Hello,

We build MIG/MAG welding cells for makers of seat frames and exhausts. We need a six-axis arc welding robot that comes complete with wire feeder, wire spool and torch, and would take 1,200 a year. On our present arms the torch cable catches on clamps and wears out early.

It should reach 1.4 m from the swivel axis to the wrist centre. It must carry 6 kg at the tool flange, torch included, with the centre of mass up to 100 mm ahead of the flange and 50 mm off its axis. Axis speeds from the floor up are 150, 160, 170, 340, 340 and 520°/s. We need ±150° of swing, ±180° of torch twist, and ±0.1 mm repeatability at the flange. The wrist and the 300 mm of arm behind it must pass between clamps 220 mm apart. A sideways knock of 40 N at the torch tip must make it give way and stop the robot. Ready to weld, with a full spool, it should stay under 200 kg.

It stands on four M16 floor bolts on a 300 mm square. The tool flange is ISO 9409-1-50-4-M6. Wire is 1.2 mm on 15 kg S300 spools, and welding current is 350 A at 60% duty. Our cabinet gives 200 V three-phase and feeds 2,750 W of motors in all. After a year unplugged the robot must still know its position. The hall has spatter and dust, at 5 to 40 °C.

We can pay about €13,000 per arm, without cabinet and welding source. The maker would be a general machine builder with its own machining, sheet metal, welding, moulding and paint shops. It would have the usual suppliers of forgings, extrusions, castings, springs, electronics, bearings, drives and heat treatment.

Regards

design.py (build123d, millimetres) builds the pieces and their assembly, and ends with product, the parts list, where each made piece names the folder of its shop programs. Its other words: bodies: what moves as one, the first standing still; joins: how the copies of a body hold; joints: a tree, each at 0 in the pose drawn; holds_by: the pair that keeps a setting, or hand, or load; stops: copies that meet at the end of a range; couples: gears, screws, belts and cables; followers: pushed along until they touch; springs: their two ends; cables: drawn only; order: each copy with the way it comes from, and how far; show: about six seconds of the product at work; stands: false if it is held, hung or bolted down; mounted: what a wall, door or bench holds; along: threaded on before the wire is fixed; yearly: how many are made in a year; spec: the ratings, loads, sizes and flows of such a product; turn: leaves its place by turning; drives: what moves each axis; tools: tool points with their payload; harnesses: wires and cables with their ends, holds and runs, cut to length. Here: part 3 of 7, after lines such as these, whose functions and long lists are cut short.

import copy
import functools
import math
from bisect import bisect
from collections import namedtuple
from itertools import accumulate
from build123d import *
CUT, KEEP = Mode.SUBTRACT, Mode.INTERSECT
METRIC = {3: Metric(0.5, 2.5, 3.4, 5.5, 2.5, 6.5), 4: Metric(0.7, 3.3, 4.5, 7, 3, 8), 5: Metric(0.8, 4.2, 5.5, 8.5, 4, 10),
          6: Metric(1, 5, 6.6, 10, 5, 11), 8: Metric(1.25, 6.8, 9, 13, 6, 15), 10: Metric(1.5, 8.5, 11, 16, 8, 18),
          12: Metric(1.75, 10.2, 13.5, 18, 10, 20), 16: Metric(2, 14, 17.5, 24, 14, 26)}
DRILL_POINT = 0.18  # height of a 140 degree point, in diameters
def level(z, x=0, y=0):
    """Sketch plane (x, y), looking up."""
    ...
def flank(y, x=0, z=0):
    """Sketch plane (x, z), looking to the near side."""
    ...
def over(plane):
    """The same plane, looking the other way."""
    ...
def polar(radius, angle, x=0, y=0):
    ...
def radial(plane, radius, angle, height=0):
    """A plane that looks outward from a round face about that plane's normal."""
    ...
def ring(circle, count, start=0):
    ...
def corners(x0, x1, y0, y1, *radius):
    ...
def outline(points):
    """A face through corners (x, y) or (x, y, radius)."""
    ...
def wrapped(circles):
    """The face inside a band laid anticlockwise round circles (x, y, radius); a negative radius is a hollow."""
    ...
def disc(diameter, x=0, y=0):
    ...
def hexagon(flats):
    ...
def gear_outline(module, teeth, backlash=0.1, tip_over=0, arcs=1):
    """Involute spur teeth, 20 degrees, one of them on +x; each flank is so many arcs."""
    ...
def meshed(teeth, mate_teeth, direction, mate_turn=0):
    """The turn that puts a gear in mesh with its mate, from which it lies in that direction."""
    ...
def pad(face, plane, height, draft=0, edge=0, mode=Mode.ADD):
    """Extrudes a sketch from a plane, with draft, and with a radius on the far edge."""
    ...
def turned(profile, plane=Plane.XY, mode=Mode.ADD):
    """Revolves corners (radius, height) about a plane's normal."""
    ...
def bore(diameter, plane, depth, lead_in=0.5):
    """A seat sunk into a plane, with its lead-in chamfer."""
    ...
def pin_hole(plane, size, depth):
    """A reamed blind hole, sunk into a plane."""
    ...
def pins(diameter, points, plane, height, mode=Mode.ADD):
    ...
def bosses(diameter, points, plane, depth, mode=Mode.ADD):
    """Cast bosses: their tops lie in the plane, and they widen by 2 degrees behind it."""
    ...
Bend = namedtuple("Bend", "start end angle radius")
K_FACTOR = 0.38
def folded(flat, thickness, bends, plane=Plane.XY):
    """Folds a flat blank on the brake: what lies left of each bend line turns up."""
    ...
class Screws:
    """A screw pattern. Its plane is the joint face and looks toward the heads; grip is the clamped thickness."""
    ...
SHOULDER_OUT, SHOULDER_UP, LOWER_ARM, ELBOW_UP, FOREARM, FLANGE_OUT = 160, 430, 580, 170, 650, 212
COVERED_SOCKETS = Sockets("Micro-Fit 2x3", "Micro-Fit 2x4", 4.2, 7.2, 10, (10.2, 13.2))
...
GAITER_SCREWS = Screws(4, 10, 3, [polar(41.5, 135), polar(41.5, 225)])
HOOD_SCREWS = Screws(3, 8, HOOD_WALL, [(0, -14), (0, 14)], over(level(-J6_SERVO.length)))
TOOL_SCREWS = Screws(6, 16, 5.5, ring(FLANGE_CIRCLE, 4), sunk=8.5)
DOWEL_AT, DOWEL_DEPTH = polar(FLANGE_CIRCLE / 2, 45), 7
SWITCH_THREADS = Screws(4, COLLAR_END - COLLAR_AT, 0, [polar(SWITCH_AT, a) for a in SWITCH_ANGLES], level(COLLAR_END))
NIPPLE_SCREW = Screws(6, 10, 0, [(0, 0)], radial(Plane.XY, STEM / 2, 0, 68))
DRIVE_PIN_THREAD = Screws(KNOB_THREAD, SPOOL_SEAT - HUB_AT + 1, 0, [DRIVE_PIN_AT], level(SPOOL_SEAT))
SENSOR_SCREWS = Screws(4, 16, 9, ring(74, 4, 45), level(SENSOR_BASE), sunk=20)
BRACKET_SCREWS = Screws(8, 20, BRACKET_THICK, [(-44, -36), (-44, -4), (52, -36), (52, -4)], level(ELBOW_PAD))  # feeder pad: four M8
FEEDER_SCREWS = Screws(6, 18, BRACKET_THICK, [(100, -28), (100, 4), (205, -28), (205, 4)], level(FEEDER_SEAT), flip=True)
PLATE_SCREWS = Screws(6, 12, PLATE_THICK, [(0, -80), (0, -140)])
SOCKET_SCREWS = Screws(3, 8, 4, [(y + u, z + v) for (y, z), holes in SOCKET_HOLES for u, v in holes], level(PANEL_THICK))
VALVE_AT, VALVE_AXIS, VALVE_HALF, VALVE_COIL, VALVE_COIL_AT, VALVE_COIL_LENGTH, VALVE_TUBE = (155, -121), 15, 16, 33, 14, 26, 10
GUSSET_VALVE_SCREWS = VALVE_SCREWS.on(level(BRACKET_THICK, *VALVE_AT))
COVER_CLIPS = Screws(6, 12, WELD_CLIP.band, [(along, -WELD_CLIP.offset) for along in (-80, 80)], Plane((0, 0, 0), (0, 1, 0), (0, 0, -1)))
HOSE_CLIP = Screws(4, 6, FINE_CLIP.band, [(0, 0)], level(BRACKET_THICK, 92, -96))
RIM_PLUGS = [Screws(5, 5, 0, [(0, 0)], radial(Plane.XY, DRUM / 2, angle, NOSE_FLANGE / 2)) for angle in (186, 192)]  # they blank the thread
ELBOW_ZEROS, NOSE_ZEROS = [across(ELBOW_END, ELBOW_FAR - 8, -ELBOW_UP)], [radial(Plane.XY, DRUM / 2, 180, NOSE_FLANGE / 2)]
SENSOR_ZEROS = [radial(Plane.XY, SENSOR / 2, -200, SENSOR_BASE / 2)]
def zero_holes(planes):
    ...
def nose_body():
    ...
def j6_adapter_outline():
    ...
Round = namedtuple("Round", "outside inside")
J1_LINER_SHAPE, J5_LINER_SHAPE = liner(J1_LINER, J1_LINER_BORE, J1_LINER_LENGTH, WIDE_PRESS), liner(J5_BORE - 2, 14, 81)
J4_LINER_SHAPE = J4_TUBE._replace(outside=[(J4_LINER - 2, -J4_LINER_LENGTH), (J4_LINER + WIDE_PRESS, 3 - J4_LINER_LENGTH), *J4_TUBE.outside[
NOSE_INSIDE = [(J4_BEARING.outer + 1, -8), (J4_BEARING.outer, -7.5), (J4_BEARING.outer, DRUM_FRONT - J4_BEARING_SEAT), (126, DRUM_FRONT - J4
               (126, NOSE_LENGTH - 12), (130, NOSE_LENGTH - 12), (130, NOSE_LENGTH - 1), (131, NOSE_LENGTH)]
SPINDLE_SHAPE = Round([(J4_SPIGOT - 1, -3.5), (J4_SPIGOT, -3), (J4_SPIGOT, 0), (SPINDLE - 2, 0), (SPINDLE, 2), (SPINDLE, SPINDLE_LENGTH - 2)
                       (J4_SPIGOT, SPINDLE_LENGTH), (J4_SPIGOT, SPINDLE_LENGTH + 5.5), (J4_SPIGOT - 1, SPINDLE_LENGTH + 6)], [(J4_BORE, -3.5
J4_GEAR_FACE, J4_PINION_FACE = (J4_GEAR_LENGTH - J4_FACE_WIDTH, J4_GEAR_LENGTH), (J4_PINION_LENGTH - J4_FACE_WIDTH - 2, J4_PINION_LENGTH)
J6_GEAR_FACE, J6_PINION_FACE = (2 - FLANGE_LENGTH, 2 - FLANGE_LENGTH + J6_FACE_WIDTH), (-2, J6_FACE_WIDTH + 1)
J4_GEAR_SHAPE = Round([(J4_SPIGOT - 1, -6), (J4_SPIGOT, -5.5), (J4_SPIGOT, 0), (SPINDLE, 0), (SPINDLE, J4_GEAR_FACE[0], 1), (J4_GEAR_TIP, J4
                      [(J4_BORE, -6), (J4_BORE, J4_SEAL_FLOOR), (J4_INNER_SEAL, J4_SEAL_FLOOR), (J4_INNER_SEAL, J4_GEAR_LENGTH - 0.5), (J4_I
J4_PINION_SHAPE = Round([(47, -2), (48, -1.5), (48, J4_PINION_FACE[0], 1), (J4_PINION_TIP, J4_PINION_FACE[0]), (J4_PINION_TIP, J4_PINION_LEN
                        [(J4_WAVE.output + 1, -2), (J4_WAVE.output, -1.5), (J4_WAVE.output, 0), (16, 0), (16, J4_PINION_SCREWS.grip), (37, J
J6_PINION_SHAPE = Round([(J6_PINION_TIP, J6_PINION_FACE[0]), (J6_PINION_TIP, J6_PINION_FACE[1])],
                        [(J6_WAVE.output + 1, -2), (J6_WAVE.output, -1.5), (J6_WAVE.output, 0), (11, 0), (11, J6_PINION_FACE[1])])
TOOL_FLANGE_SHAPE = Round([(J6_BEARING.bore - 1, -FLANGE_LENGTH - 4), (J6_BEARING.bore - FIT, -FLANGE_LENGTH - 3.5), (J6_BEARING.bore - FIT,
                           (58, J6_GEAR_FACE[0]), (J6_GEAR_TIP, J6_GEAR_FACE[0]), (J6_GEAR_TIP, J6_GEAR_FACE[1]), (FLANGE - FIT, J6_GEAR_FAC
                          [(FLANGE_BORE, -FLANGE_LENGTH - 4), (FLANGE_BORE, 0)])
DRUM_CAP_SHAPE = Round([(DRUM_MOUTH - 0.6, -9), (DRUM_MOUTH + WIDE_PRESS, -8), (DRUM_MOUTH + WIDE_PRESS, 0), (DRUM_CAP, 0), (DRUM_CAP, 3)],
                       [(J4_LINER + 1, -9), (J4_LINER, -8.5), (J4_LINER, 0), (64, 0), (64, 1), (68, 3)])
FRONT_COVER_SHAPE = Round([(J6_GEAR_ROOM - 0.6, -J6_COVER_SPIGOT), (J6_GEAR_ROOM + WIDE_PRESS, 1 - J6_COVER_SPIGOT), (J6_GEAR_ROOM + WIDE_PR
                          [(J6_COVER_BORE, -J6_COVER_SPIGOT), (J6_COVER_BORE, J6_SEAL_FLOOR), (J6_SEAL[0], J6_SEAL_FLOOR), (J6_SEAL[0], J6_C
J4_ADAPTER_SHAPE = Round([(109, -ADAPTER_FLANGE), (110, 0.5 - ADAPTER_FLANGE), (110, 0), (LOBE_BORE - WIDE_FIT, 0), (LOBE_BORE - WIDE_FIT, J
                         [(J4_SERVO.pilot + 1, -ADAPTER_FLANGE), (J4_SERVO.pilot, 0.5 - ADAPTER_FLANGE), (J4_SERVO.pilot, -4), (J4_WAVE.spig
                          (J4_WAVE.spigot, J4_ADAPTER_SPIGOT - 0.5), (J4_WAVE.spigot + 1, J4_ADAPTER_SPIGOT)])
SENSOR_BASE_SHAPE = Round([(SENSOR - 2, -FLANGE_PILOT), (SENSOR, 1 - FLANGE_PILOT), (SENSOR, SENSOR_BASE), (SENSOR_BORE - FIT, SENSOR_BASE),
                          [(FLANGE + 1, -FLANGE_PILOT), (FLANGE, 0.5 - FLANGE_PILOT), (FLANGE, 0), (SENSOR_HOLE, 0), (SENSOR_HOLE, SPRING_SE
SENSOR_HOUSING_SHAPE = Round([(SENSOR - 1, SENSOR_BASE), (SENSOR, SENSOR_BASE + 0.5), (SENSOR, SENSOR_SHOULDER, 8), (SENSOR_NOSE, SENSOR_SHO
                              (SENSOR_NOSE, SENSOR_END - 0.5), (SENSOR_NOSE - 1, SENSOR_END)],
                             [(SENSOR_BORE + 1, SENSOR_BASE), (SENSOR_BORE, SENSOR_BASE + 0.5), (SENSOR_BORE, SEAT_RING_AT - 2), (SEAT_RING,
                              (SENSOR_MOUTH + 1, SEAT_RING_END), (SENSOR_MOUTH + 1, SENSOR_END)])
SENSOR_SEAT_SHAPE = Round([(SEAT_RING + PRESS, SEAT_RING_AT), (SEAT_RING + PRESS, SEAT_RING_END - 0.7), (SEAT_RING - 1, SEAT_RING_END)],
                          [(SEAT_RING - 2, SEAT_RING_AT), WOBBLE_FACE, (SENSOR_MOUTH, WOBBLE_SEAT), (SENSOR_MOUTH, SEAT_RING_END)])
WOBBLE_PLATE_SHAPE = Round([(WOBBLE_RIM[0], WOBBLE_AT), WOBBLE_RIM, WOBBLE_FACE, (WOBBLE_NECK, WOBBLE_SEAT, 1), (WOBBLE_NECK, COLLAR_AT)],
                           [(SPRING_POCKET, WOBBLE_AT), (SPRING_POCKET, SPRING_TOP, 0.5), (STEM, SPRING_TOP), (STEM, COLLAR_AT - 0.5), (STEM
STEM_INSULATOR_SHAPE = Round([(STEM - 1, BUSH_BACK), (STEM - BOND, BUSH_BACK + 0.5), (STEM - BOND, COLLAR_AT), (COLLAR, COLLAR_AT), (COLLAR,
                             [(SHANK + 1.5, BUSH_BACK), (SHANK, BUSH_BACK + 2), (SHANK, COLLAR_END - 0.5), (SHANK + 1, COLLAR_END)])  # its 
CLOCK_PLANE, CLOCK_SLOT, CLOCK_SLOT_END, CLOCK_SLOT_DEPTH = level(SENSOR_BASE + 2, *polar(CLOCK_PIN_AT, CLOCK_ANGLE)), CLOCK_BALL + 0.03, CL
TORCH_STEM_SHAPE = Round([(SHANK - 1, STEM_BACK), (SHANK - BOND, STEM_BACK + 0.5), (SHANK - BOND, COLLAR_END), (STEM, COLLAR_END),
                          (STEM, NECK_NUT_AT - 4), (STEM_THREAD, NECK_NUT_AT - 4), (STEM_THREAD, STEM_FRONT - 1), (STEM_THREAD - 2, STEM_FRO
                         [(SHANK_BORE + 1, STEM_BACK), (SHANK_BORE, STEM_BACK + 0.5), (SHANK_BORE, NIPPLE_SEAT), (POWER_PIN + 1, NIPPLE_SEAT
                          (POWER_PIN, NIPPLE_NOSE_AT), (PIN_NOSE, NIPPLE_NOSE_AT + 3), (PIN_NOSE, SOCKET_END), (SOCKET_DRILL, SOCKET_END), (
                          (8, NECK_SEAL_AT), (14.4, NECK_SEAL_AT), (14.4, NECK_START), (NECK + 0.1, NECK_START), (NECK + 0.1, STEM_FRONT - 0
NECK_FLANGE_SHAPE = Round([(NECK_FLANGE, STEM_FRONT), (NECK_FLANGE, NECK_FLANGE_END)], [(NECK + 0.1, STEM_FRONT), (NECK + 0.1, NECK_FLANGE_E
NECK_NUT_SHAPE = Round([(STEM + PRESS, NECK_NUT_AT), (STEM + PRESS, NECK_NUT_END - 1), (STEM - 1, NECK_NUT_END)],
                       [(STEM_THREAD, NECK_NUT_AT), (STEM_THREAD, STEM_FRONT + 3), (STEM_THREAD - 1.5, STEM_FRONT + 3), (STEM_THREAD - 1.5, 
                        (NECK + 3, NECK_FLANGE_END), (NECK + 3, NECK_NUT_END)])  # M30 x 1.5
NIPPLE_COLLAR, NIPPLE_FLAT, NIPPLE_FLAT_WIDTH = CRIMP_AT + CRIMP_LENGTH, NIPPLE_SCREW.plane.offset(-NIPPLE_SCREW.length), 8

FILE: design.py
NIPPLE_SHAPE = Round([(NIPPLE - 1.6, NIPPLE_BACK), (NIPPLE, NIPPLE_BACK + 3), (NIPPLE, NIPPLE_COLLAR), (POWER_PIN + 3, NIPPLE_COLLAR), (POWER_PIN + 3, NIPPLE_SEAT), (POWER_PIN - FIT, NIPPLE_SEAT),
                      (POWER_PIN - FIT, NIPPLE_NOSE_AT - 0.5), (PIN_NOSE - WIDE_FIT, NIPPLE_NOSE_AT + 0.5), (PIN_NOSE - WIDE_FIT, NIPPLE_END - 0.5), (PIN_NOSE - 1, NIPPLE_END)],
                     [(5.5, NIPPLE_BACK), (5.5, NIPPLE_END)])
# The holder is the neck nut's grip; its skirt slides over the sensor's nose and keeps spatter out.
HOLDER_AT = SENSOR_END - 0.5
TORCH_HOLDER_SHAPE = Round([(HOLDER - 1, HOLDER_AT), (HOLDER, HOLDER_AT + 1), (HOLDER, HOLDER_SHOULDER, 80), (HOLDER_TIP, HOLDER_END, 5), (HOLDER_TIP - 12, HOLDER_END)],
                           [(SENSOR_NOSE + 4, HOLDER_AT), (SENSOR_NOSE + 4, COLLAR_AT + 1), (54, NECK_NUT_AT - 4), (STEM + 1, NECK_NUT_AT - 1), (STEM, NECK_NUT_AT), (STEM, NECK_NUT_END),
                            (NECK + 3, NECK_NUT_END), (NECK + 3, HOLDER_END)])
TIP_SEAT, INSULATOR_THREAD, INSULATOR_RUN_OUT = 54, 12, 5.5
TIP_HOLDER_SHAPE = Round([(8.6, -12), (10, -11.3), (10, -2), (8.6, -2), (8.6, 0), (NECK - 0.4, 0), (NECK - 0.4, 3), (INSULATOR_THREAD, 3), (INSULATOR_THREAD, 14), (10.6, 15), (10.6, TIP_SEAT)],
                         [(5, -12), (5, TIP_SEAT - 10), (6, TIP_SEAT - 10), (6, TIP_SEAT)])  # M10 x 1 into the neck, M12 x 1 for the insulator, M6 for the tip
GAS_HOLE, GAS_HOLES = 2.5, [radial(Plane.XY, 6, angle, 36) for angle in range(0, 360, 90)]  # they spread the gas in the nozzle
INSULATOR_SHAPE = Round([(22, 3), (22, 14), (16, 14), (16, 23.3), (14.6, 24)], [(12.5, 3), (12.5, INSULATOR_RUN_OUT), (INSULATOR_THREAD, INSULATOR_RUN_OUT), (INSULATOR_THREAD, 16), (11, 16), (11, 24)])  # M16 x 1
NOZZLE_SHAPE = Round([(21, 14), (21, 70), (17.5, 92)], [(16, 14), (16, 26), (15, 26), (15, 92)])
CONTACT_TIP_SHAPE = Round([(4.6, TIP_SEAT - 8), (6, TIP_SEAT - 7.3), (6, TIP_SEAT - 2), (4.6, TIP_SEAT - 2), (4.6, TIP_SEAT), (8, TIP_SEAT), (8, 78), (5, 88)],
                          [(2.8, TIP_SEAT - 8), (2.8, 75), (1.3, 75.3), (1.3, 88)])  # M6, for 1.2 mm wire
KNOB_AT = HUB_END + BRAKE_DISC + BRAKE_SPRING - KNOB_BOSS
SPOOL_SPINDLE_SHAPE = Round([(13.4, -28), (16, -26.7), (16, PLATE_THICK), (30, PLATE_THICK), (30, HUB_AT), (JOURNAL - 0.1, HUB_AT), (JOURNAL - 0.1, JOURNAL_END - 1), (JOURNAL - 2, JOURNAL_END),
                             (KNOB_THREAD, JOURNAL_END), (KNOB_THREAD, KNOB_AT + 14), (KNOB_THREAD - 1.6, KNOB_AT + 15)], [])
SPOOL_HUB_SHAPE = Round([(110, HUB_AT), (110, SPOOL_SEAT), (SPOOL_BORE - 0.5, SPOOL_SEAT), (SPOOL_BORE - 0.5, HUB_END - 2), (SPOOL_BORE - 3, HUB_END)],
                        [(JOURNAL + 2, HUB_AT), (JOURNAL, HUB_AT + 1), (JOURNAL, JOURNAL_END - HUB_END_PLAY), (32, JOURNAL_END - HUB_END_PLAY), (32, HUB_END)])
KNOB_SHAPE = Round([(19, 0), (19, KNOB_BOSS), (34, KNOB_BOSS), (36, 9), (36, 15), (34, 16)], [(KNOB_THREAD, 0), (KNOB_THREAD, 16)])


def lathe(shape):
    inside = shape.inside or [(0, shape.outside[0][1]), (0, shape.outside[-1][1])]
    turned([(d / 2, *rest) for d, *rest in shape.outside + inside[::-1]])


def round_piece(shape):
    with BuildPart() as piece:
        lathe(shape)
    return piece.part


def cut_teeth(module, teeth, face):
    pad(Face(disc(module * (teeth + 4)).outer_wire(), [gear_outline(module, teeth, TOOTH_THINNING, tip_over=0.01, arcs=2).outer_wire()]), level(face[0]), face[1] - face[0], mode=CUT)


def make_j1_liner():
    return round_piece(J1_LINER_SHAPE)


def make_j4_liner():
    return round_piece(J4_LINER_SHAPE)


def make_j5_liner():
    return round_piece(J5_LINER_SHAPE)


def make_drum_cap():
    return round_piece(DRUM_CAP_SHAPE)


def make_wrist_front_cover():
    return round_piece(FRONT_COVER_SHAPE)


NOSE_BEARING_SCREWS = J4_BEARING_SCREWS.on(over(level(DRUM_FRONT - J4_BEARING_SEAT)))


def make_drum_nose():
    with BuildPart() as nose:
        add(nose_body())
        turned([(0, -8)] + [(d / 2, z) for d, z in NOSE_INSIDE] + [(0, NOSE_LENGTH)], mode=CUT)
        NOSE_SCREWS.on(Plane.XY).clear()
        for screws in (NOSE_BEARING_SCREWS, *RIM_PLUGS):
            screws.tap()
        zero_holes(NOSE_ZEROS)
    return nose.part


def make_j4_spindle():
    with BuildPart() as spindle:
        lathe(SPINDLE_SHAPE)
        J4_GEAR_SCREWS.on(level(SPINDLE_LENGTH)).tap()
        ROOT_SCREWS.on(Plane.XY).clear()
    return spindle.part


def make_j4_gear():
    with BuildPart() as gear:
        lathe(J4_GEAR_SHAPE)
        cut_teeth(J4_MODULE, J4_GEAR_TEETH, J4_GEAR_FACE)
        for screws in (J4_GEAR_SCREWS, ROOT_SCREWS):
            screws.on(Plane.XY).clear()
    return gear.part


def make_j4_pinion():
    with BuildPart() as pinion:
        lathe(J4_PINION_SHAPE)
        cut_teeth(J4_MODULE, J4_PINION_TEETH, J4_PINION_FACE)
        J4_PINION_SCREWS.clear()
    return pinion.part


def make_j4_adapter():
    with BuildPart() as adapter:
        lathe(J4_ADAPTER_SHAPE)
        J4_ADAPTER_SCREWS.on(over(Plane.XY)).clear()
        J4_WAVE_SCREWS.tap()
        J4_MOTOR_SCREWS.tap()
    return adapter.part


def make_j6_pinion():
    with BuildPart() as pinion:
        lathe(J6_PINION_SHAPE)
        cut_teeth(J6_MODULE, J6_PINION_TEETH, J6_PINION_FACE)
        J6_PINION_SCREWS.clear()
    return pinion.part


def dowel_hole(plane, size=FLANGE_DOWEL, depth=DOWEL_DEPTH):
    r = size / 2
    turned([(0, 0), (r, 0), (r, -depth), (r - 0.1, -depth), (r - 0.1, -depth - 1), (0, -depth - 1 - DRILL_POINT * size)], plane, CUT)


def make_tool_flange():
    with BuildPart() as flange:
        lathe(TOOL_FLANGE_SHAPE)
        cut_teeth(J6_MODULE, J6_GEAR_TEETH, J6_GEAR_FACE)
        FLANGE_SCREWS.clear()
        TOOL_SCREWS.tap()
        dowel_hole(level(0, *DOWEL_AT))
    return flange.part


def make_sensor_base():
    with BuildPart() as base:
        lathe(SENSOR_BASE_SHAPE)
        TOOL_SCREWS.clear()
        SENSOR_SCREWS.tap()
        dowel_hole(over(level(0, *DOWEL_AT)))
        dowel_hole(CLOCK_PLANE, CLOCK_PIN, CLOCK_PIN_DEPTH)
        zero_holes(SENSOR_ZEROS)
    return base.part


def make_sensor_housing():
    with BuildPart() as housing:
        lathe(SENSOR_HOUSING_SHAPE)
        SENSOR_SCREWS.clear()
    return housing.part


def make_sensor_seat():
    return round_piece(SENSOR_SEAT_SHAPE)


def make_wobble_plate():
    with BuildPart() as plate:
        lathe(WOBBLE_PLATE_SHAPE)
        slot = wrapped([(*polar(r, CLOCK_ANGLE), CLOCK_SLOT / 2) for r in (CLOCK_SLOT_END, SENSOR_BORE)])
        pad(slot, level(WOBBLE_AT), CLOCK_SLOT_DEPTH, mode=CUT)  # the ball in it keeps the torch from turning
    return plate.part


def make_stem_insulator():
    with BuildPart() as insulator:
        lathe(STEM_INSULATOR_SHAPE)
        SWITCH_THREADS.tap()
    return insulator.part


INDEX_HOLES, LEAD_HOLE_PLANE = [level(STEM_FRONT, *point) for point in INDEX_POINTS], radial(Plane.XY, STEM / 2, LEAD_ANGLE, LEAD_HOLE_AT)


def make_torch_stem():
    with BuildPart() as stem:
        lathe(TORCH_STEM_SHAPE)
        for plane in INDEX_HOLES:
            pin_hole(plane, INDEX_PIN, INDEX_DEPTH)
        pins(LEAD_HOLE, [(0, 0)], LEAD_HOLE_PLANE, -STEM / 2, CUT)
        NIPPLE_SCREW.tap()
    return stem.part


def make_torch_holder():
    return round_piece(TORCH_HOLDER_SHAPE)


def make_neck_nut():
    return round_piece(NECK_NUT_SHAPE)


def make_neck_flange():
    with BuildPart() as flange:
        lathe(NECK_FLANGE_SHAPE)
        pins(INDEX_PIN + 0.02, INDEX_POINTS, level(STEM_FRONT), NECK_FLANGE_END - STEM_FRONT, CUT)
    return flange.part


def neck_tube(outer, inner, start, beyond=0):
    with BuildPart() as tube:
        with BuildLine(Plane.YZ) as path:
            straight = Line((0, start), (0, NECK_START + NECK_STRAIGHT))
            arc = JernArc(straight @ 1, straight % 1, NECK_RADIUS, -NECK_BEND)
            PolarLine(arc @ 1, NECK_END + beyond, 90 - NECK_BEND)
        with BuildSketch(level(start)):
            Circle(outer / 2)
            Circle(inner / 2, mode=CUT)
        sweep(path=path.line)
    return tube.part


def make_torch_neck():
    with BuildPart() as neck:
        add(neck_tube(NECK, NECK - 2 * NECK_WALL, NECK_START))
        pins(10, [(0, 0)], Plane(NECK_TIP), -NECK_THREAD, CUT)  # M10 x 1
    return neck.part


def make_neck_sleeve():
    """Bought, and shrunk on the live neck so that it can't strike an arc on the work."""
    return neck_tube(NECK + 2, NECK, NECK_FLANGE_END, 2.8)


def make_cable_nipple():
    with BuildPart() as nipple:
        lathe(NIPPLE_SHAPE)
        turned(corners(PIN_GROOVE / 2, PIN_NOSE / 2, NIPPLE_SEAL_AT - PIN_GROOVE_WIDTH / 2, NIPPLE_SEAL_AT + PIN_GROOVE_WIDTH / 2), mode=CUT)
        pad(outline(corners(-NIPPLE_FLAT_WIDTH / 2, NIPPLE_FLAT_WIDTH / 2, -POWER_PIN / 2, POWER_PIN / 2)), NIPPLE_FLAT, 2, mode=CUT)
    return nipple.part


def make_tip_holder():
    with BuildPart() as holder:
        lathe(TIP_HOLDER_SHAPE)
        for plane in GAS_HOLES:
            pins(GAS_HOLE, [(0, 0)], plane, -5, CUT)
    return holder.part


def make_nozzle_insulator():
    """A bought wear part of glass-bonded mica, which bears the nozzle's heat."""
    return round_piece(INSULATOR_SHAPE)


def make_gas_nozzle():
    return round_piece(NOZZLE_SHAPE)


def make_contact_tip():
    return round_piece(CONTACT_TIP_SHAPE)


def make_spool_spindle():
    return round_piece(SPOOL_SPINDLE_SHAPE)


def make_spool_hub():
    with BuildPart() as hub:
        lathe(SPOOL_HUB_SHAPE)
        DRIVE_PIN_THREAD.tap()
    return hub.part


def coil(spring):
    return round_piece(Round(*[[(d, 0), (d, spring.fitted)] for d in (spring.outer, spring.outer - 2 * spring.wire)]))


def make_spool_spring():
    return coil(SPOOL_SPRING)


def make_sensor_spring():
    return coil(SENSOR_SPRING)


def make_spool_knob():
    return round_piece(KNOB_SHAPE)


# ---------------------------------------------------------------- milled and moulded pieces

def make_j6_adapter():
    with BuildPart() as adapter:
        pad(j6_adapter_outline(), Plane.XY, -ADAPTER_FLANGE)
        turned([(0, 0), ((J6_LOBE_BORE - FIT) / 2, 0), ((J6_LOBE_BORE - FIT) / 2, J6_ADAPTER_SPIGOT - 0.5), ((J6_LOBE_BORE - FIT) / 2 - 0.5, J6_ADAPTER_SPIGOT), (0, J6_ADAPTER_SPIGOT)])
        bore(J6_WAVE.spigot, level(J6_ADAPTER_SPIGOT), PILOT_HEIGHT + 1)
        bore(J6_SERVO.pilot, over(ON_ADAPTER), ADAPTER_FLANGE)
        J6_ADAPTER_SCREWS.on(over(Plane.XY)).clear()
        J6_WAVE_SCREWS.tap()
        J6_MOTOR_SCREWS.tap()
    return adapter.part


def octagon(half, diagonal, radius):
    cut = diagonal * math.sqrt(2) - half
    return outline([(x, y, radius) for x, y in ((half, -cut), (half, cut), (cut, half), (-cut, half), (-half, cut), (-half, -cut), (-cut, -half), (cut, -half))])


def motor_cover_body(wall=0):
    with BuildPart() as cover:
        shoulder = CAP_SCREWS.grip - wall
        pad(octagon(65 - wall, 64 - wall, 12 - wall), Plane.XY, shoulder, draft=2, edge=4 - wall)
        pad(disc(100 - 2 * wall), level(shoulder), CAP_LENGTH - CAP_SCREWS.grip, draft=10, edge=4 - wall)
    return cover.part


def motor_cover_room():
    with BuildPart() as room:
        add(motor_cover_body(CAP_WALL))
        bosses(9, [(x, -y) for x, y in CAP_SCREWS.points], over(Plane.XY), CAP_SCREWS.grip, CUT)
        for place in CAP_SCREWS.points:  # screw holes
            pad(disc(5, *place), Plane.XY, CAP_SCREWS.grip, draft=0.6)
    return room.part


def make_motor_cover():
    with BuildPart() as cover:
        add(motor_cover_body())
        add(motor_cover_room(), mode=CUT)
    return cover.part


# height, underside, eaves, ridge, half width, half width of the ridge, lower corners
HOOD_SECTIONS = (0, -36.5, 15, 33, 32, 18, 16), (-HOOD_LENGTH, -34.5, 15, 23.5, 26, 18, 10)


def hood_body(wall=0):
    with BuildPart() as hood:
        for z, low, eaves, ridge, half, top, corner in HOOD_SECTIONS:
            side = [(low + wall, half - wall, corner - wall), (eaves - 0.4 * wall, half - wall, 6 - wall), (ridge - wall, top - 0.4 * wall, 6 - wall)]
            with BuildSketch(level(min(z + wall, 0))):
                add(outline([(x, -y, r) for x, y, r in side] + side[::-1]))
        loft(ruled=True)
        fillet(hood.faces().sort_by(Axis.Z)[0].edges(), 5 - wall)
        for x, y in HOOD_SCREWS.points:  # wells for the screw heads
            pad(disc(HOOD_SCREWS.metric.bore + 2 * wall, x, y), HOOD_SCREWS.plane.offset(HOOD_WALL - wall), 20, draft=-1.5, mode=CUT)
    return hood.part


def hood_room():
    with BuildPart() as room:
        add(hood_body(HOOD_WALL))
        pad(outline(corners(12, 40, 16, 40, 3)), Plane.XY, -20, draft=3)  # the wires enter here
    return room.part


def make_j6_motor_hood():
    with BuildPart() as hood:
        add(hood_body())
        add(hood_room(), mode=CUT)
        HOOD_SCREWS.clear()
    return hood.part


def gaiter_body(wall=0):
    with BuildPart() as gaiter:
        for z, wide, high in ((0, 24, 39), (42, 21, 30), (GAITER_LENGTH, 18, 19)):
            with BuildSketch(level(z)):
                Ellipse(wide - wall, high - wall)
        loft(ruled=True)
        if not wall:
            pad(wrapped([(*GAITER_SCREWS.points[0], 6), (*GAITER_SCREWS.points[1], 6), (-4, -28, 6), (-4, 28, 6)]), Plane.XY, GAITER_WALL)
    return gaiter.part


def make_cable_gaiter():
    with BuildPart() as gaiter:
        add(gaiter_body())
        add(gaiter_body(GAITER_WALL), mode=CUT)
        pins(GAITER_BUSH - 0.5, GAITER_SCREWS.points, Plane.XY, GAITER_WALL, CUT)
    return gaiter.part


# ---------------------------------------------------------------- sheet pieces: the flat blank, then the piece

def pierced(face, *holes):
    """A flat blank less its holes, each a face or (diameter, points)."""
    cuts = [cut for hole in holes for cut in ([hole] if isinstance(hole, Face) else [disc(hole[0], *p) for p in hole[1]])]
    return Face(face.outer_wire(), [cut.outer_wire() for cut in cuts])


def passing(screws):
    return screws.metric.clear, screws.points


def sheet_piece(flat, thickness, bends=()):
    with BuildPart() as piece:
        folded(flat, thickness, bends)
    return piece.part

def connector_plate_flat():
    y, z = POWER_SOCKET_AT
    return pierced(outline(corners(-110, 110, -62, 62, 8)), passing(PANEL_SCREWS), outline(corners(y - 18, y + 18, z - 37, z + 37, 2)),
                   (27, [SIGNAL_SOCKET_AT]), (31, [WELD_SOCKET_AT]), (15, [GAS_INLET_AT]))


def make_connector_plate():
    with BuildPart() as plate:
        pad(connector_plate_flat(), Plane.XY, PANEL_THICK)
        SOCKET_SCREWS.tap()
    return plate.part


def battery_lid_flat():
    return pierced(outline(corners(-55, 55, -104, 104, 6)), passing(LID_SCREWS))


def make_battery_lid():
    return sheet_piece(battery_lid_flat(), SHEET)


def j2_hub_cap_flat():
    return pierced(disc(J2_HUB - 5), passing(J2_CAP_SCREWS))


def make_j2_hub_cap():
    return sheet_piece(j2_hub_cap_flat(), SHEET)


def j3_hub_cap_flat():
    return pierced(disc(J3_HUB - 5), passing(J3_CAP_SCREWS))


def make_j3_hub_cap():
    return sheet_piece(j3_hub_cap_flat(), SHEET)


def bend_allowance(radius, thickness):
    return math.pi / 2 * (radius + K_FACTOR * thickness)


HAT_TOP, HAT_SIDE, HAT_BRIM = 33, 28, 17  # the flats of the harness cover's hat section
HAT_BEND, HAT_HEIGHT = bend_allowance(SHEET, SHEET), HAT_SIDE + 4 * SHEET
HAT_LINES = HAT_TOP + HAT_SIDE + 1.5 * HAT_BEND, HAT_TOP + HAT_BEND / 2
HARNESS_COVER_BENDS = [Bend((side * x, side * 98), (side * x, -side * 98), angle, SHEET) for x, angle in zip(HAT_LINES, (-90, 90)) for side in (1, -1)]


def harness_cover_flat():
    unrolled = HAT_SIDE + 2 * HAT_BEND - 3 * SHEET
    half = HAT_TOP + HAT_SIDE + 2 * HAT_BEND + HAT_BRIM
    return pierced(outline(corners(-half, half, -98, 98, 6)), (5, [(x + math.copysign(unrolled, x), z) for x, z in ARM_COVER_SCREWS.points]),
                   (COVER_CLIPS.metric.clear, [tuple(place.position)[:2] for place in COVER_CLIPS.spots()]))


def make_harness_cover():
    return sheet_piece(harness_cover_flat(), SHEET, HARNESS_COVER_BENDS)


# The swivel's cover rises in a tunnel over the cables and their clips; it is folded upside down
TUNNEL_AT, TUNNEL_TOP, TUNNEL_SIDE, TUNNEL_LENGTH = 9, 39, 20, 110
TUNNEL_LINES = TUNNEL_TOP + TUNNEL_SIDE + 1.5 * HAT_BEND, TUNNEL_TOP + HAT_BEND / 2
SWIVEL_COVER_BENDS = [Bend((side * x, (side - 1) * TUNNEL_LENGTH / 2), (side * x, -(side + 1) * TUNNEL_LENGTH / 2), angle, SHEET) for x, angle in zip(TUNNEL_LINES, (-90, 90)) for side in (1, -1)]


def swivel_cover_flat():
    def unrolled(points):
        return [(x - TUNNEL_AT + math.copysign(TUNNEL_SIDE + 2 * HAT_BEND - 3 * SHEET, x), -y, *radius) for x, y, *radius in points]

    rim = [polar(WAIST / 2 + 4, 117.5), (*polar((WAIST / 2 + 4) / math.cos(math.radians(30)), 147.5), WAIST / 2 + 3), (-WAIST / 2 - 4, 0, 1)]
    shape = [(74, 0, 3), (74, 101, 3), (61, TUNNEL_LENGTH), (rim[0][0], TUNNEL_LENGTH), *rim[1:]]
    return pierced(outline(unrolled(shape)[::-1]), (5, unrolled(SWIVEL_COVER_SCREWS.points)))


def make_swivel_cover():
    return sheet_piece(swivel_cover_flat(), SHEET, SWIVEL_COVER_BENDS)


def feeder_bracket_flat():
    shape = outline([(-54, -46, 3), (GUSSET_FRONT - 6, -46, 6), (GUSSET_FRONT + 4, BRACKET_EDGE), (GUSSET_REAR - 4, BRACKET_EDGE), (216, -38, 4), (216, 16, 3), (-54, 16, 3)])
    return pierced(shape, passing(BRACKET_SCREWS), (FEEDER_SCREWS.metric.clear, [(x, -y) for x, y in FEEDER_SCREWS.points]), outline(corners(118, 187, -34, -2, 10)))


def make_feeder_bracket():
    return sheet_piece(feeder_bracket_flat(), BRACKET_THICK)


def bracket_gusset_flat():
    """An open truss along the bracket's near edge, with lugs for the hose clip and the gas valve, as (x, z)."""
    x, z = VALVE_AT
    shape = outline([(GUSSET_FRONT, ELBOW_PAD, 3), (80, ELBOW_PAD, 4), (84, -104, 7), (100, -104, 7), (104, -93, 4), (x - 18, -104, 6), (x - 17, z - 8, 5), (x + 17, z - 8, 5), (x + 18, -104, 5),
                     (GUSSET_REAR, -103, 6), (GUSSET_REAR, -34, 6), (182, -34, 6), (178, -60, 8), (GUSSET_FRONT, -60, 4)])
    return pierced(shape, outline([(68, -84, 3), (110, -84, 10), (166, -66, 2), (68, -72, 3)]))


def make_bracket_gusset():
    with BuildPart() as gusset:
        pad(bracket_gusset_flat(), Plane.XY, BRACKET_THICK)
        for screws in (GUSSET_VALVE_SCREWS, HOSE_CLIP):
            screws.tap()
    return gusset.part


def j5_motor_plate_flat():
    ears = [(x + reach, y, MOTOR_SEAT / 2) for (x, y), reach in zip(MOTOR_PLATE_SCREWS.points, (-2, 2, 0))]
    slots = [wrapped([(x - 1.5, y, 2.25), (x + 1.5, y, 2.25)]) for x, y in MOTOR_PLATE_SCREWS.points]  # they set the belt's tension
    return pierced(wrapped([*ears, (-26, 25, 7)]), (J5_SERVO.pilot + 0.3, [(0, 0)]), *slots)


def make_j5_motor_plate():
    with BuildPart() as plate:
        pad(j5_motor_plate_flat(), Plane.XY, MOTOR_PLATE_SCREWS.grip)
        J5_MOTOR_SCREWS.on(over(Plane.XY)).tap()
    return plate.part


def wrist_side_cover_flat():
    return pierced(wrapped([(0, 0, WRIST_HUB / 2 - 3), (-70, WRIST_HALF + 98, -100), (-147, WRIST_HALF - 8, 5), (-147, 8 - WRIST_HALF, 5), (-70, -WRIST_HALF - 98, -100)]),
                   passing(WRIST_COVER_SCREWS))


def make_wrist_side_cover():
    return sheet_piece(wrist_side_cover_flat(), WRIST_COVER_SCREWS.grip)


def spool_post_flat():
    x, z, half = POST_AT[0] - SPOOL_AT[0], POST_AT[1] - SPOOL_AT[1], POST_HALF
    sides = [[(x + side, z - 40, 4), (x + side, -200, 40), (side, -160, 40), (side, half, half - 1)] for side in (half, -half)]
    return pierced(outline(sides[0] + sides[1][::-1]), (POST_SCREWS.metric.clear, [(x + u, z + v) for u, v in POST_SCREWS.points]), (16.5, [(0, 0)]))


def make_spool_post():
    with BuildPart() as post:
        pad(spool_post_flat(), Plane.XY, POST_THICK)
        PLATE_SCREWS.on(level(POST_THICK)).tap()
    return post.part


def make_post_spacer():
    with BuildPart() as spacer:
        pad(outline(corners(-SPACER / 2, SPACER / 2, -SPACER_HALF, SPACER_HALF)), Plane.XY, SPACER)
        POST_SCREWS.on(Plane.XY).clear()
    return spacer.part


def spool_brake_disc_flat():
    """It slides on the hub nut's hexagon, so that it can't turn with the spool."""
    return pierced(disc(50), hexagon(HUB_NUT + 0.4))


def make_spool_brake_disc():
    return sheet_piece(spool_brake_disc_flat(), BRAKE_DISC)


GUIDE_BEND = bend_allowance(PLATE_THICK, PLATE_THICK)
GUIDE_FOLD = GUIDE_REACH - 2 * PLATE_THICK + GUIDE_BEND / 2
SPOOL_PLATE_BENDS = [Bend((GUIDE_FOLD, GUIDE_SIDE + GUIDE_WIDTH / 2), (GUIDE_FOLD, GUIDE_SIDE - GUIDE_WIDTH / 2), 90, PLATE_THICK)]


def spool_plate_flat():
    """Back plate and wire guide arm; x runs along the arm."""
    eye = GUIDE_FOLD + GUIDE_BEND / 2 + GUIDE_HEIGHT - 2 * PLATE_THICK
    arm = outline(corners(0, eye + 38, GUIDE_SIDE - GUIDE_WIDTH / 2, GUIDE_SIDE + GUIDE_WIDTH / 2, 8))
    tail = polar(GUARD_DROP, GUARD_TO + 90 - GUIDE_ANGLE, *polar(GUARD_RADIUS - TAIL_RADIUS, GUARD_TO - GUIDE_ANGLE))
    back = wrapped([(0, 0, GUARD_RADIUS + 5), (*tail, TAIL_RADIUS + 5)])
    return pierced(back.fuse(arm).clean().face(), (16.5, [(0, 0)]), (12.5, [(eye, GUIDE_SIDE)]), (80, ring(204, 6, -GUIDE_ANGLE)),
                   (PLATE_SCREWS.metric.clear, [polar(-z, -90 - GUIDE_ANGLE) for _, z in PLATE_SCREWS.points]))


def make_spool_plate():
    return sheet_piece(spool_plate_flat(), PLATE_THICK, SPOOL_PLATE_BENDS)


def make_spool_guard():
    with BuildPart() as guard:
        with BuildSketch():
            with BuildLine():
                wrap = CenterArc((0, 0), GUARD_RADIUS, 0, GUARD_TO - GUARD_FROM)
                drop = Line(wrap @ 1, wrap @ 1 + (wrap % 1) * GUARD_DROP)
                bend = JernArc(drop @ 1, drop % 1, TAIL_RADIUS, TAIL_BEND)
                Line(bend @ 1, bend @ 1 + (bend % 1) * TAIL_LENGTH)
                offset(amount=GUARD_THICK, side=Side.RIGHT)
            make_face()
        extrude(amount=GUARD_WIDTH)
    return guard.part


def make_battery_board():
    x, y = BOARD_SIZE
    return sheet_piece(pierced(outline(corners(-x / 2, x / 2, -y / 2, y / 2)), (3.2, BOARD_SCREWS.points)), BOARD_THICK)


# ---------------------------------------------------------------- bought: servo motors
# The flange's face is z = 0

def servo_back(servo):
    """Where the frame ends and the encoder begins."""
    return (24 if servo.frame > 60 else 14) - servo.length


def servo_sockets(servo):
    """Mouths of the power and the encoder socket."""
    sockets = servo.sockets
    foot = servo_back(servo) if servo.frame > 100 or sockets is COVERED_SOCKETS else -servo.length
    return [(servo.frame / 2 + sockets.out, y, foot + sockets.length) for y in (-sockets.side, sockets.side)]


def key_outline(servo, play=0):
    half = round(servo.shaft / 3) / 2 + play
    return outline(corners(0, servo.shaft / 2 + 0.8 * half, -half, half))


def keyed_bore(servo, plane):
    pins(servo.shaft, [(0, 0)], plane, servo.reach, CUT)
    pad(key_outline(servo, 0.02), plane, servo.reach, mode=CUT)


def shaft_screw(servo, end):
    """The screw that draws a gear or pulley on to a motor's shaft; its head sits at that height."""
    grip = end - servo.reach
    return Screws(4, 5 * math.ceil(grip / 5 + 1.5), grip, [(0, 0)], level(servo.reach)) if servo.shaft > 8 else Screws(3, 8, grip, [(0, 0)], level(servo.reach))


def hub_screw(servo):
    return shaft_screw(servo, servo.reach + HUB_FLOOR)


def servo_flange(servo):
    half = servo.frame / 2
    pad(outline(corners(-half, half, -half, half, half / 6)), Plane.XY, -servo.flange)
    turned([(0, 0), ((servo.pilot - FIT) / 2, 0), ((servo.pilot - FIT) / 2, PILOT_HEIGHT - 0.5), (servo.pilot / 2 - 0.5, PILOT_HEIGHT), (0, PILOT_HEIGHT)])
    pins(METRIC[servo.screw].clear, ring(servo.circle, 4, 45), Plane.XY, -servo.flange, CUT)


def servo_outline(servo, room=0):
    """The frame's corners are cut away for the flange's screws."""
    return octagon(servo.frame / 2 + room, (servo.circle - METRIC[servo.screw].head) / 2 - 1.5 + room, servo.frame / 12 + room)


def servo_room(servo):
    half, back = servo.frame / 2, servo_back(servo)
    turned([(0, PILOT_HEIGHT), (servo.shaft / 2 + 0.05, PILOT_HEIGHT), (servo.shaft / 2 + 0.05, 0), (servo.shaft, 0), (servo.shaft, -servo.flange), (0.78 * half, -servo.flange),
            (0.78 * half, back + servo.flange), (servo.shaft, back + servo.flange), (servo.shaft, back), (0.62 * half, back), (0.62 * half, 2 - servo.length), (0, 2 - servo.length)], mode=CUT)


def socket_block(servo, foot):
    (out, side, mouth), _ = servo_sockets(servo)
    pad(outline(corners(foot, 2 * out - servo.frame / 2, 2.1 * side, -2.1 * side, servo.sockets.out / 4)), level(mouth), -servo.sockets.length)
    for y, size in zip((side, -side), servo.sockets.mouths):
        if servo.sockets is COVERED_SOCKETS:
            pad(outline(corners(-3.5, 3.5, -size / 2, size / 2)), level(mouth, out, y), -6, mode=CUT)
        else:
            pins(size, [(out, y)], level(mouth), -10, CUT)
            pins(size - 4, [(out, y)], level(mouth), -10)  # contact insert


def make_servo_frame(servo):
    back = servo_back(servo)
    with BuildPart() as frame:
        servo_flange(servo)
        pad(servo_outline(servo), Plane.XY, back if servo.frame > 100 else -servo.length)
        socket_block(servo, servo.frame / 2 - 2)
        servo_room(servo)
        if servo.frame > 60:
            turned(corners(servo.pilot / 2 + 2, servo.pilot / 2 + 4.8, -1.6, 0), mode=CUT)  # O-ring groove
        if servo.frame > 100:
            CAP_SCREWS.on(over(level(back))).tap()
        if servo is J6_SERVO:
            HOOD_SCREWS.tap()
    return frame.part


# The J4 motor is a stack of flange, stator frame, octagonal brake case and round end cap; these are its joints.
J4_FRAME_AT, J4_BRAKE_AT, J4_CAP_AT = -12, -35, servo_back(J4_SERVO) + J4_SERVO.flange


def make_j4_motor_flange():
    with BuildPart() as flange:
        servo_flange(J4_SERVO)
        pad(servo_outline(J4_SERVO), Plane.XY, J4_FRAME_AT)
        servo_room(J4_SERVO)
    return flange.part


def make_j4_motor_frame():
    with BuildPart() as frame:
        pad(octagon(J4_SERVO.frame / 2 - 2, J4_SERVO.frame / 2 - 2, 12), level(J4_FRAME_AT), J4_BRAKE_AT - J4_FRAME_AT)
        servo_room(J4_SERVO)
    return frame.part


def make_j4_brake_case():
    with BuildPart() as case:
        pad(octagon(J4_SERVO.frame / 2, J4_SERVO.circle / 2 - 2.5, 3), level(J4_BRAKE_AT), J4_CAP_AT - J4_BRAKE_AT, edge=1.5)
        servo_room(J4_SERVO)
    return case.part


def make_j4_end_cap():
    with BuildPart() as cap:
        pad(disc(J4_SERVO.frame - 4), level(J4_CAP_AT), -J4_SERVO.length - J4_CAP_AT, draft=4, edge=5)
        socket_block(J4_SERVO, 8)
        servo_room(J4_SERVO)
    return cap.part


def make_servo_stator(servo):
    with BuildPart() as stator:
        inner, outer, top, low = 0.24 * servo.frame, 0.39 * servo.frame, -servo.flange - 1, 0.64 * servo_back(servo)
        turned(corners(inner, outer, low + 5, top - 5))  # laminations
        turned(corners(inner + 0.8, outer - 0.8, low, top, 2))  # winding heads
    return stator.part


def make_servo_rotor(servo):
    with BuildPart() as rotor:
        r, back, magnets = servo.shaft / 2 - 0.01, servo_back(servo), 0.24 * servo.frame - 0.5
        turned([(0, back - 6), (r, back - 6), (r, 0.64 * back + 5), (magnets, 0.64 * back + 5), (magnets, -servo.flange - 6), (r, -servo.flange - 6),
                (r, servo.reach - 0.5), (r - 0.5, servo.reach), (0, servo.reach)])
        pad(key_outline(servo), level(servo.reach - 1), 8 - servo.reach)
        shaft_screw(servo, servo.reach + 1).tap()
    return rotor.part


def make_servo_brake(servo):
    with BuildPart() as brake:
        inner, outer, low, top = servo.shaft / 2 + 0.5, 0.39 * servo.frame, servo_back(servo) + servo.flange, 0.66 * servo_back(servo)
        turned(corners(inner, outer, low, top))
        turned(corners(0.75 * outer, outer, top - 5, top - 2.5), mode=CUT)  # the friction disc lies between the plates
    return brake.part


def make_servo_encoder(servo):
    with BuildPart() as encoder:
        back, r = servo_back(servo), 0.3 * servo.frame
        turned([(servo.shaft / 2 + 0.5, back), (r, back), (r, back - 3), (0.8 * r, back - 3), (0.8 * r, 5 - servo.length), (r, 5 - servo.length), (r, 3 - servo.length),
                (0, 3 - servo.length), (0, back - 7), (servo.shaft / 2 + 0.5, back - 7)])
    return encoder.part


def make_ring(inner, outer, width):
    with BuildPart() as piece:
        turned(corners(inner / 2, outer / 2, 0, width))
    return piece.part


# ---------------------------------------------------------------- bought: cycloidal reducers
MAIN_BEARING_WIDTH, CRANK_JOURNAL, OUTPUT_SEAL_WIDTH = 10, 12, 6


def bearing_levels(gear):
    return DISC_LEVELS[0] + DISC_WIDTH + 1, DISC_LEVELS[1] - MAIN_BEARING_WIDTH - 1


def bearing_seat(gear):
    return gear.output - 14


def eccentric(gear):
    return min(round(gear.crank * 2 / 3), 26)


def carrier_posts(gear):
    return eccentric(gear) - 4, [polar(gear.crank + 4, side + step) for side in (90, 270) for step in (-28, 28)]


def make_cycloid_case(gear, screws, pins_turned):
    with BuildPart() as case:
        r, top, inner = (gear.body - FIT) / 2, gear.rim - gear.seat, gear.output / 2 + 0.1
        turned([(inner, -gear.length), (r - 1, -gear.length), (r, 1 - gear.length), (r, -gear.seat), (gear.flange / 2, -gear.seat), (gear.flange / 2, top), (r, top), (r, -4),
                (inner + 3, -4), (inner + 3, -10), (inner, -10), (inner, DISC_LEVELS[0] + DISC_WIDTH + 1), (gear.pin_circle / 2 + 0.5, DISC_LEVELS[0] + DISC_WIDTH + 1),
                (gear.pin_circle / 2 + 0.5, DISC_LEVELS[1] - 1), (inner, DISC_LEVELS[1] - 1)])
        turned(corners(r - 1.6, r, -gear.seat - 8.4, -gear.seat - 5.6), mode=CUT)  # O-ring groove
        if gear.floor:
            turned(corners(0, inner + 3, -gear.length, OUTPUT_SEAL_WIDTH - gear.length), mode=CUT)  # seat of the lower seal
        pins(gear.pin, ring(gear.pin_circle, RING_PINS, pins_turned), level(DISC_LEVELS[1]), 2 * DISC_WIDTH + 0.5)
        screws.on(level(-gear.seat)).clear()
    return case.part


def make_cycloid_carrier(gear, screws, *dowels):
    with BuildPart() as carrier:
        r, seat, (upper, lower) = (gear.output - FIT) / 2, bearing_seat(gear) / 2, bearing_levels(gear)
        turned([(0, upper - 0.5), (seat, upper - 0.5), (seat, upper + MAIN_BEARING_WIDTH), (r, upper + MAIN_BEARING_WIDTH), (r, -0.5), (r - 0.5, 0), (0, 0)])  # output flange
        turned([(0, -gear.length), (r, -gear.length), (r, lower), (seat, lower), (seat, DISC_LEVELS[1] - 0.5), (0, DISC_LEVELS[1] - 0.5)])  # hold flange
        pins(*carrier_posts(gear), level(lower), upper - lower)
        cranks = ring(2 * gear.crank, 2)
        pins(gear.hole, [(0, 0)], Plane.XY, -gear.length, CUT)
        pins(CRANK_JOURNAL + 0.1, cranks, Plane.XY, gear.floor - gear.length, CUT)
        pins(gear.module * (gear.planet + 2) + 2, cranks, Plane.XY, PLANET_LEVEL - 2, CUT)
        pins(gear.module * (gear.sun + 2) + 2, [(0, 0)], Plane.XY, PLANET_LEVEL - 2, CUT)
        screws.on(Plane.XY).tap()
        for dowel in dowels:
            pin_hole(level(0, *dowel.at), dowel.size, dowel.length / 2)
    return carrier.part


def make_cycloid_crank(gear):
    with BuildPart() as crank:
        pins(CRANK_JOURNAL, [(0, 0)], level(PLANET_LEVEL), gear.floor + 1 - gear.length - PLANET_LEVEL)
        for side, height in zip((1, -1), DISC_LEVELS):  # eccentrics, with their needle rollers
            pins(eccentric(gear) - 0.1, [(side * gear.throw, 0)], level(height), DISC_WIDTH)
        pad(gear_outline(gear.module, gear.planet), level(PLANET_LEVEL).rotated((0, 0, meshed(gear.planet, gear.sun, 0))), PLANET_WIDTH)
    return crank.part


def make_cycloid_disc(gear):
    rim, lobes = [], RING_PINS - 1
    for k in range(lobes * 12):
        angle = 30 * k / lobes
        normal = (Vector(polar(gear.pin_circle / 2, angle)) - Vector(polar(RING_PINS * gear.throw, RING_PINS * angle))).normalized()
        rim.append(Vector(polar(gear.pin_circle / 2, angle)) - Vector(polar(gear.throw, RING_PINS * angle)) - normal * (gear.pin / 2 + 0.1))
    arcs = [Edge.make_three_point_arc(*(rim[(12 * k + step) % len(rim)] for step in steps)) for k in range(lobes) for steps in ((-1, 0, 1), (1, 2, 3), (3, 6, 9), (9, 10, 11))]
    post, posts = carrier_posts(gear)
    return sheet_piece(pierced(Face(Wire(arcs)), (gear.hole + 2 * gear.throw, [(0, 0)]), (eccentric(gear), ring(2 * gear.crank, 2)), (post + 2 * gear.throw + 1, posts)), DISC_WIDTH)


def make_input_gear(servo, module, teeth, end, width):
    """It stands in its motor's frame, keyed to the shaft."""
    with BuildPart() as gear:
        hub, neck = 0.75 * servo.shaft, module * (teeth - 3) / 2
        turned([(0, 6), (hub, 6), (hub, servo.reach + 3), (neck, servo.reach + 6), (neck, end), (0, end)])
        pad(gear_outline(module, teeth), level(end), -width)
        keyed_bore(servo, Plane.XY)
        shaft_screw(servo, end).clear()
    return gear.part


def make_centre_gear():
    with BuildPart() as gear:
        pins(J1_GEAR.hole - 0.1, [(0, 0)], level(-26), 42)
        pad(gear_outline(J1_GEAR.module, J1_GEAR.sun), level(PLANET_LEVEL - 1.5), PLANET_WIDTH + 2.5)
        pad(gear_outline(J1_GEAR.module, J1_CENTRE_TEETH), level(6), 10)
        pins(J1_LINER + 1.5, [(0, 0)], level(-26), 42, CUT)
    return gear.part


# ---------------------------------------------------------------- bought: strain-wave units, bearings, seals and belt

def make_wave_housing(wave, screws):
    """Circular spline and the output bearing's outer ring."""
    with BuildPart() as housing:
        spigot, inner = (wave.spigot - FIT) / 2, wave.output / 2 + 0.1
        turned([(inner, -PILOT_HEIGHT), (spigot - 0.5, -PILOT_HEIGHT), (spigot, 0.5 - PILOT_HEIGHT), (spigot, 0), (wave.flange / 2, 0), (wave.flange / 2, wave.rim), (wave.body / 2, wave.rim),
                (wave.body / 2, wave.length - 3), (inner, wave.length - 3), (inner, wave.length - 5), (inner + 3, wave.length - 8), (inner, wave.length - 11)])
        screws.on(Plane.XY).clear()
    return housing.part


def make_wave_output(wave, screws):
    """Flexspline cup, crossed rollers and output flange."""
    with BuildPart() as output:
        r = (wave.output - FIT) / 2
        turned([(r - 0.8, 1), (r, 1), (r, wave.length - 10.9), (r + 2.9, wave.length - 8), (r, wave.length - 5.1), (r, wave.length - 0.5), (r - 0.5, wave.length), (0, wave.length),
                (0, 0.6 * wave.length), (r - 0.8, 0.6 * wave.length)])
        screws.on(level(wave.length)).tap()
    return output.part


def make_wave_generator(wave, servo, adapter):
    with BuildPart() as generator:
        with BuildSketch(level(1.5)):
            Ellipse(wave.output / 2 - 0.9, wave.output / 2 - 1.5)
        extrude(amount=7)
        motor = ON_ADAPTER.offset(-adapter)
        pins(14, [(0, 0)], motor.offset(10), servo.reach + HUB_FLOOR - 10)
        keyed_bore(servo, motor)
        hub_screw(servo).on(motor.offset(servo.reach)).clear()
    return generator.part


def make_hollow_wave_housing():
    with BuildPart() as housing:
        r, inner, top = (J5_WAVE.body - FIT) / 2, J5_WAVE.output / 2 + 0.1, J5_WAVE.length - 3
        turned([(12.1, -J5_WAVE_DEPTH), (r - 1, -J5_WAVE_DEPTH), (r, 1 - J5_WAVE_DEPTH), (r, 0), (J5_WAVE.flange / 2, 0), (J5_WAVE.flange / 2, J5_WAVE.rim), (r, J5_WAVE.rim), (r, top),
                (inner, top), (inner, 15), (inner + 3, 12), (inner, 9), (inner, 2), (22.1, 2), (22.1, -20), (12.1, -20)])
        J5_WAVE_SCREWS.on(Plane.XY).clear()
    return housing.part


def make_hollow_wave_output():
    with BuildPart() as output:
        r, top = (J5_WAVE.output - FIT) / 2, J5_WAVE.length
        turned([(21.2, -19), (22, -19), (22, 2.3), (r, 2.3), (r, 9.1), (r + 2.9, 12), (r, 14.9), (r, top - 0.5), (r - 0.5, top), (12.1, top), (12.1, 3), (21.2, 3)])
        J5_OUTPUT_SCREWS.on(level(top)).tap()
    return output.part


def make_hollow_wave_generator():
    with BuildPart() as generator:
        turned([(0, -J5_INPUT_END), (15.5, -J5_INPUT_END), (16 - FIT / 2, 0.5 - J5_INPUT_END), (16 - FIT / 2, -J5_WAVE_DEPTH - 0.3), (12, -J5_WAVE_DEPTH - 0.3), (12, J5_WAVE.length - 1), (0, J5_WAVE.length - 1)])
        with BuildSketch(level(-19)):
            Ellipse(21.1, 20.5)
        extrude(amount=8)
        pins(J5_BORE, [(0, 0)], level(-J5_INPUT_END), 60, CUT)
        pins(3, J5_PULLEY_SCREWS.points, level(-J5_INPUT_END), J5_PULLEY_SCREWS.thread_depth, CUT)
    return generator.part


def make_roller_outer_ring(bearing, screws):
    with BuildPart() as outer:
        r, mid, roller = bearing.pitch / 2 + 0.25, bearing.width / 2, bearing.width / 4
        turned([(r, 0), (bearing.outer / 2 - 0.01, 0, 1), (bearing.outer / 2 - 0.01, bearing.width, 1), (r, bearing.width), (r, mid + roller), (r + roller, mid), (r, mid - roller)])
        screws.on(Plane.XY).clear()
    return outer.part


def make_roller_inner_ring(bearing, hole, points):
    with BuildPart() as inner:
        r, mid, roller = bearing.pitch / 2 - 0.25, bearing.width / 2, bearing.width / 4 + 0.4
        turned([(bearing.bore / 2, 0, 1), (r, 0), (r, mid - roller), (r + roller, mid), (r, mid + roller), (r, bearing.width), (bearing.bore / 2, bearing.width, 1)])
        pins(hole, points, Plane.XY, bearing.width, CUT)
    return inner.part


def make_lip_seal(shaft, outer, width):
    with BuildPart() as seal:
        shape = [(0.2, 0), (0.93, 0), (1, 0.1), (1, 0.9), (0.93, 1), (0.72, 1), (0.72, 0.28), (0.35, 0.28), (0.35, 0.95), (0.2, 0.95), (0, 0.72), (0.2, 0.28)]
        turned([(shaft / 2 + a * (outer - shaft) / 2, -b * width) for a, b in shape])
    return seal.part


def make_o_ring(inner, cord):
    with BuildPart() as o_ring:
        Torus((inner + cord) / 2, cord / 2)
    return o_ring.part


BELT_LAND, BELT_BACK, BELT_TOOTH, BELT_MID = 0.42, 0.58, 1.2, 108  # T5 profile
BELT_PLANE = over(flank(BELT_MID, -FOREARM)).rotated((0, -BELT_RISE, 0))


def toothed_rim(plane, flanged):
    """A T5 pulley's teeth about the belt's middle plane; the belt slides on sideways over the one without flanges."""
    r, step, half = PULLEY_RADIUS - BELT_LAND, 360 / PULLEY_TEETH, BELT_WIDTH / 2 + 1.5
    rim = [polar(r - deep, (k + part) * step) for k in range(PULLEY_TEETH) for part, deep in ((0.16, 0), (0.3, 1.6), (0.7, 1.6), (0.84, 0))]
    pad(outline(rim), plane.offset(-half), 2 * half)
    for side in (-1, 1) * flanged:
        pins(42, [(0, 0)], plane.offset(side * half), -side)


def make_motor_pulley():
    with BuildPart() as pulley:
        toothed_rim(level(BELT_MID - J5_MOTOR_FACE), flanged=True)
        pins(18, [(0, 0)], level(10), J5_SERVO.reach - 8)
        keyed_bore(J5_SERVO, Plane.XY)
        hub_screw(J5_SERVO).clear()
    return pulley.part


def make_reducer_pulley():
    with BuildPart() as pulley:
        toothed_rim(level(BELT_MID - J5_SEAT - J5_INPUT_END), flanged=False)
        turned(corners(16, 19, -2, 0))  # pilot on the input shaft
        pins(J5_BORE, [(0, 0)], Plane.XY, 14, CUT)
        pins(33, [(0, 0)], level(J5_PULLEY_SCREWS.grip), 2, CUT)
        J5_PULLEY_SCREWS.clear()
    return pulley.part
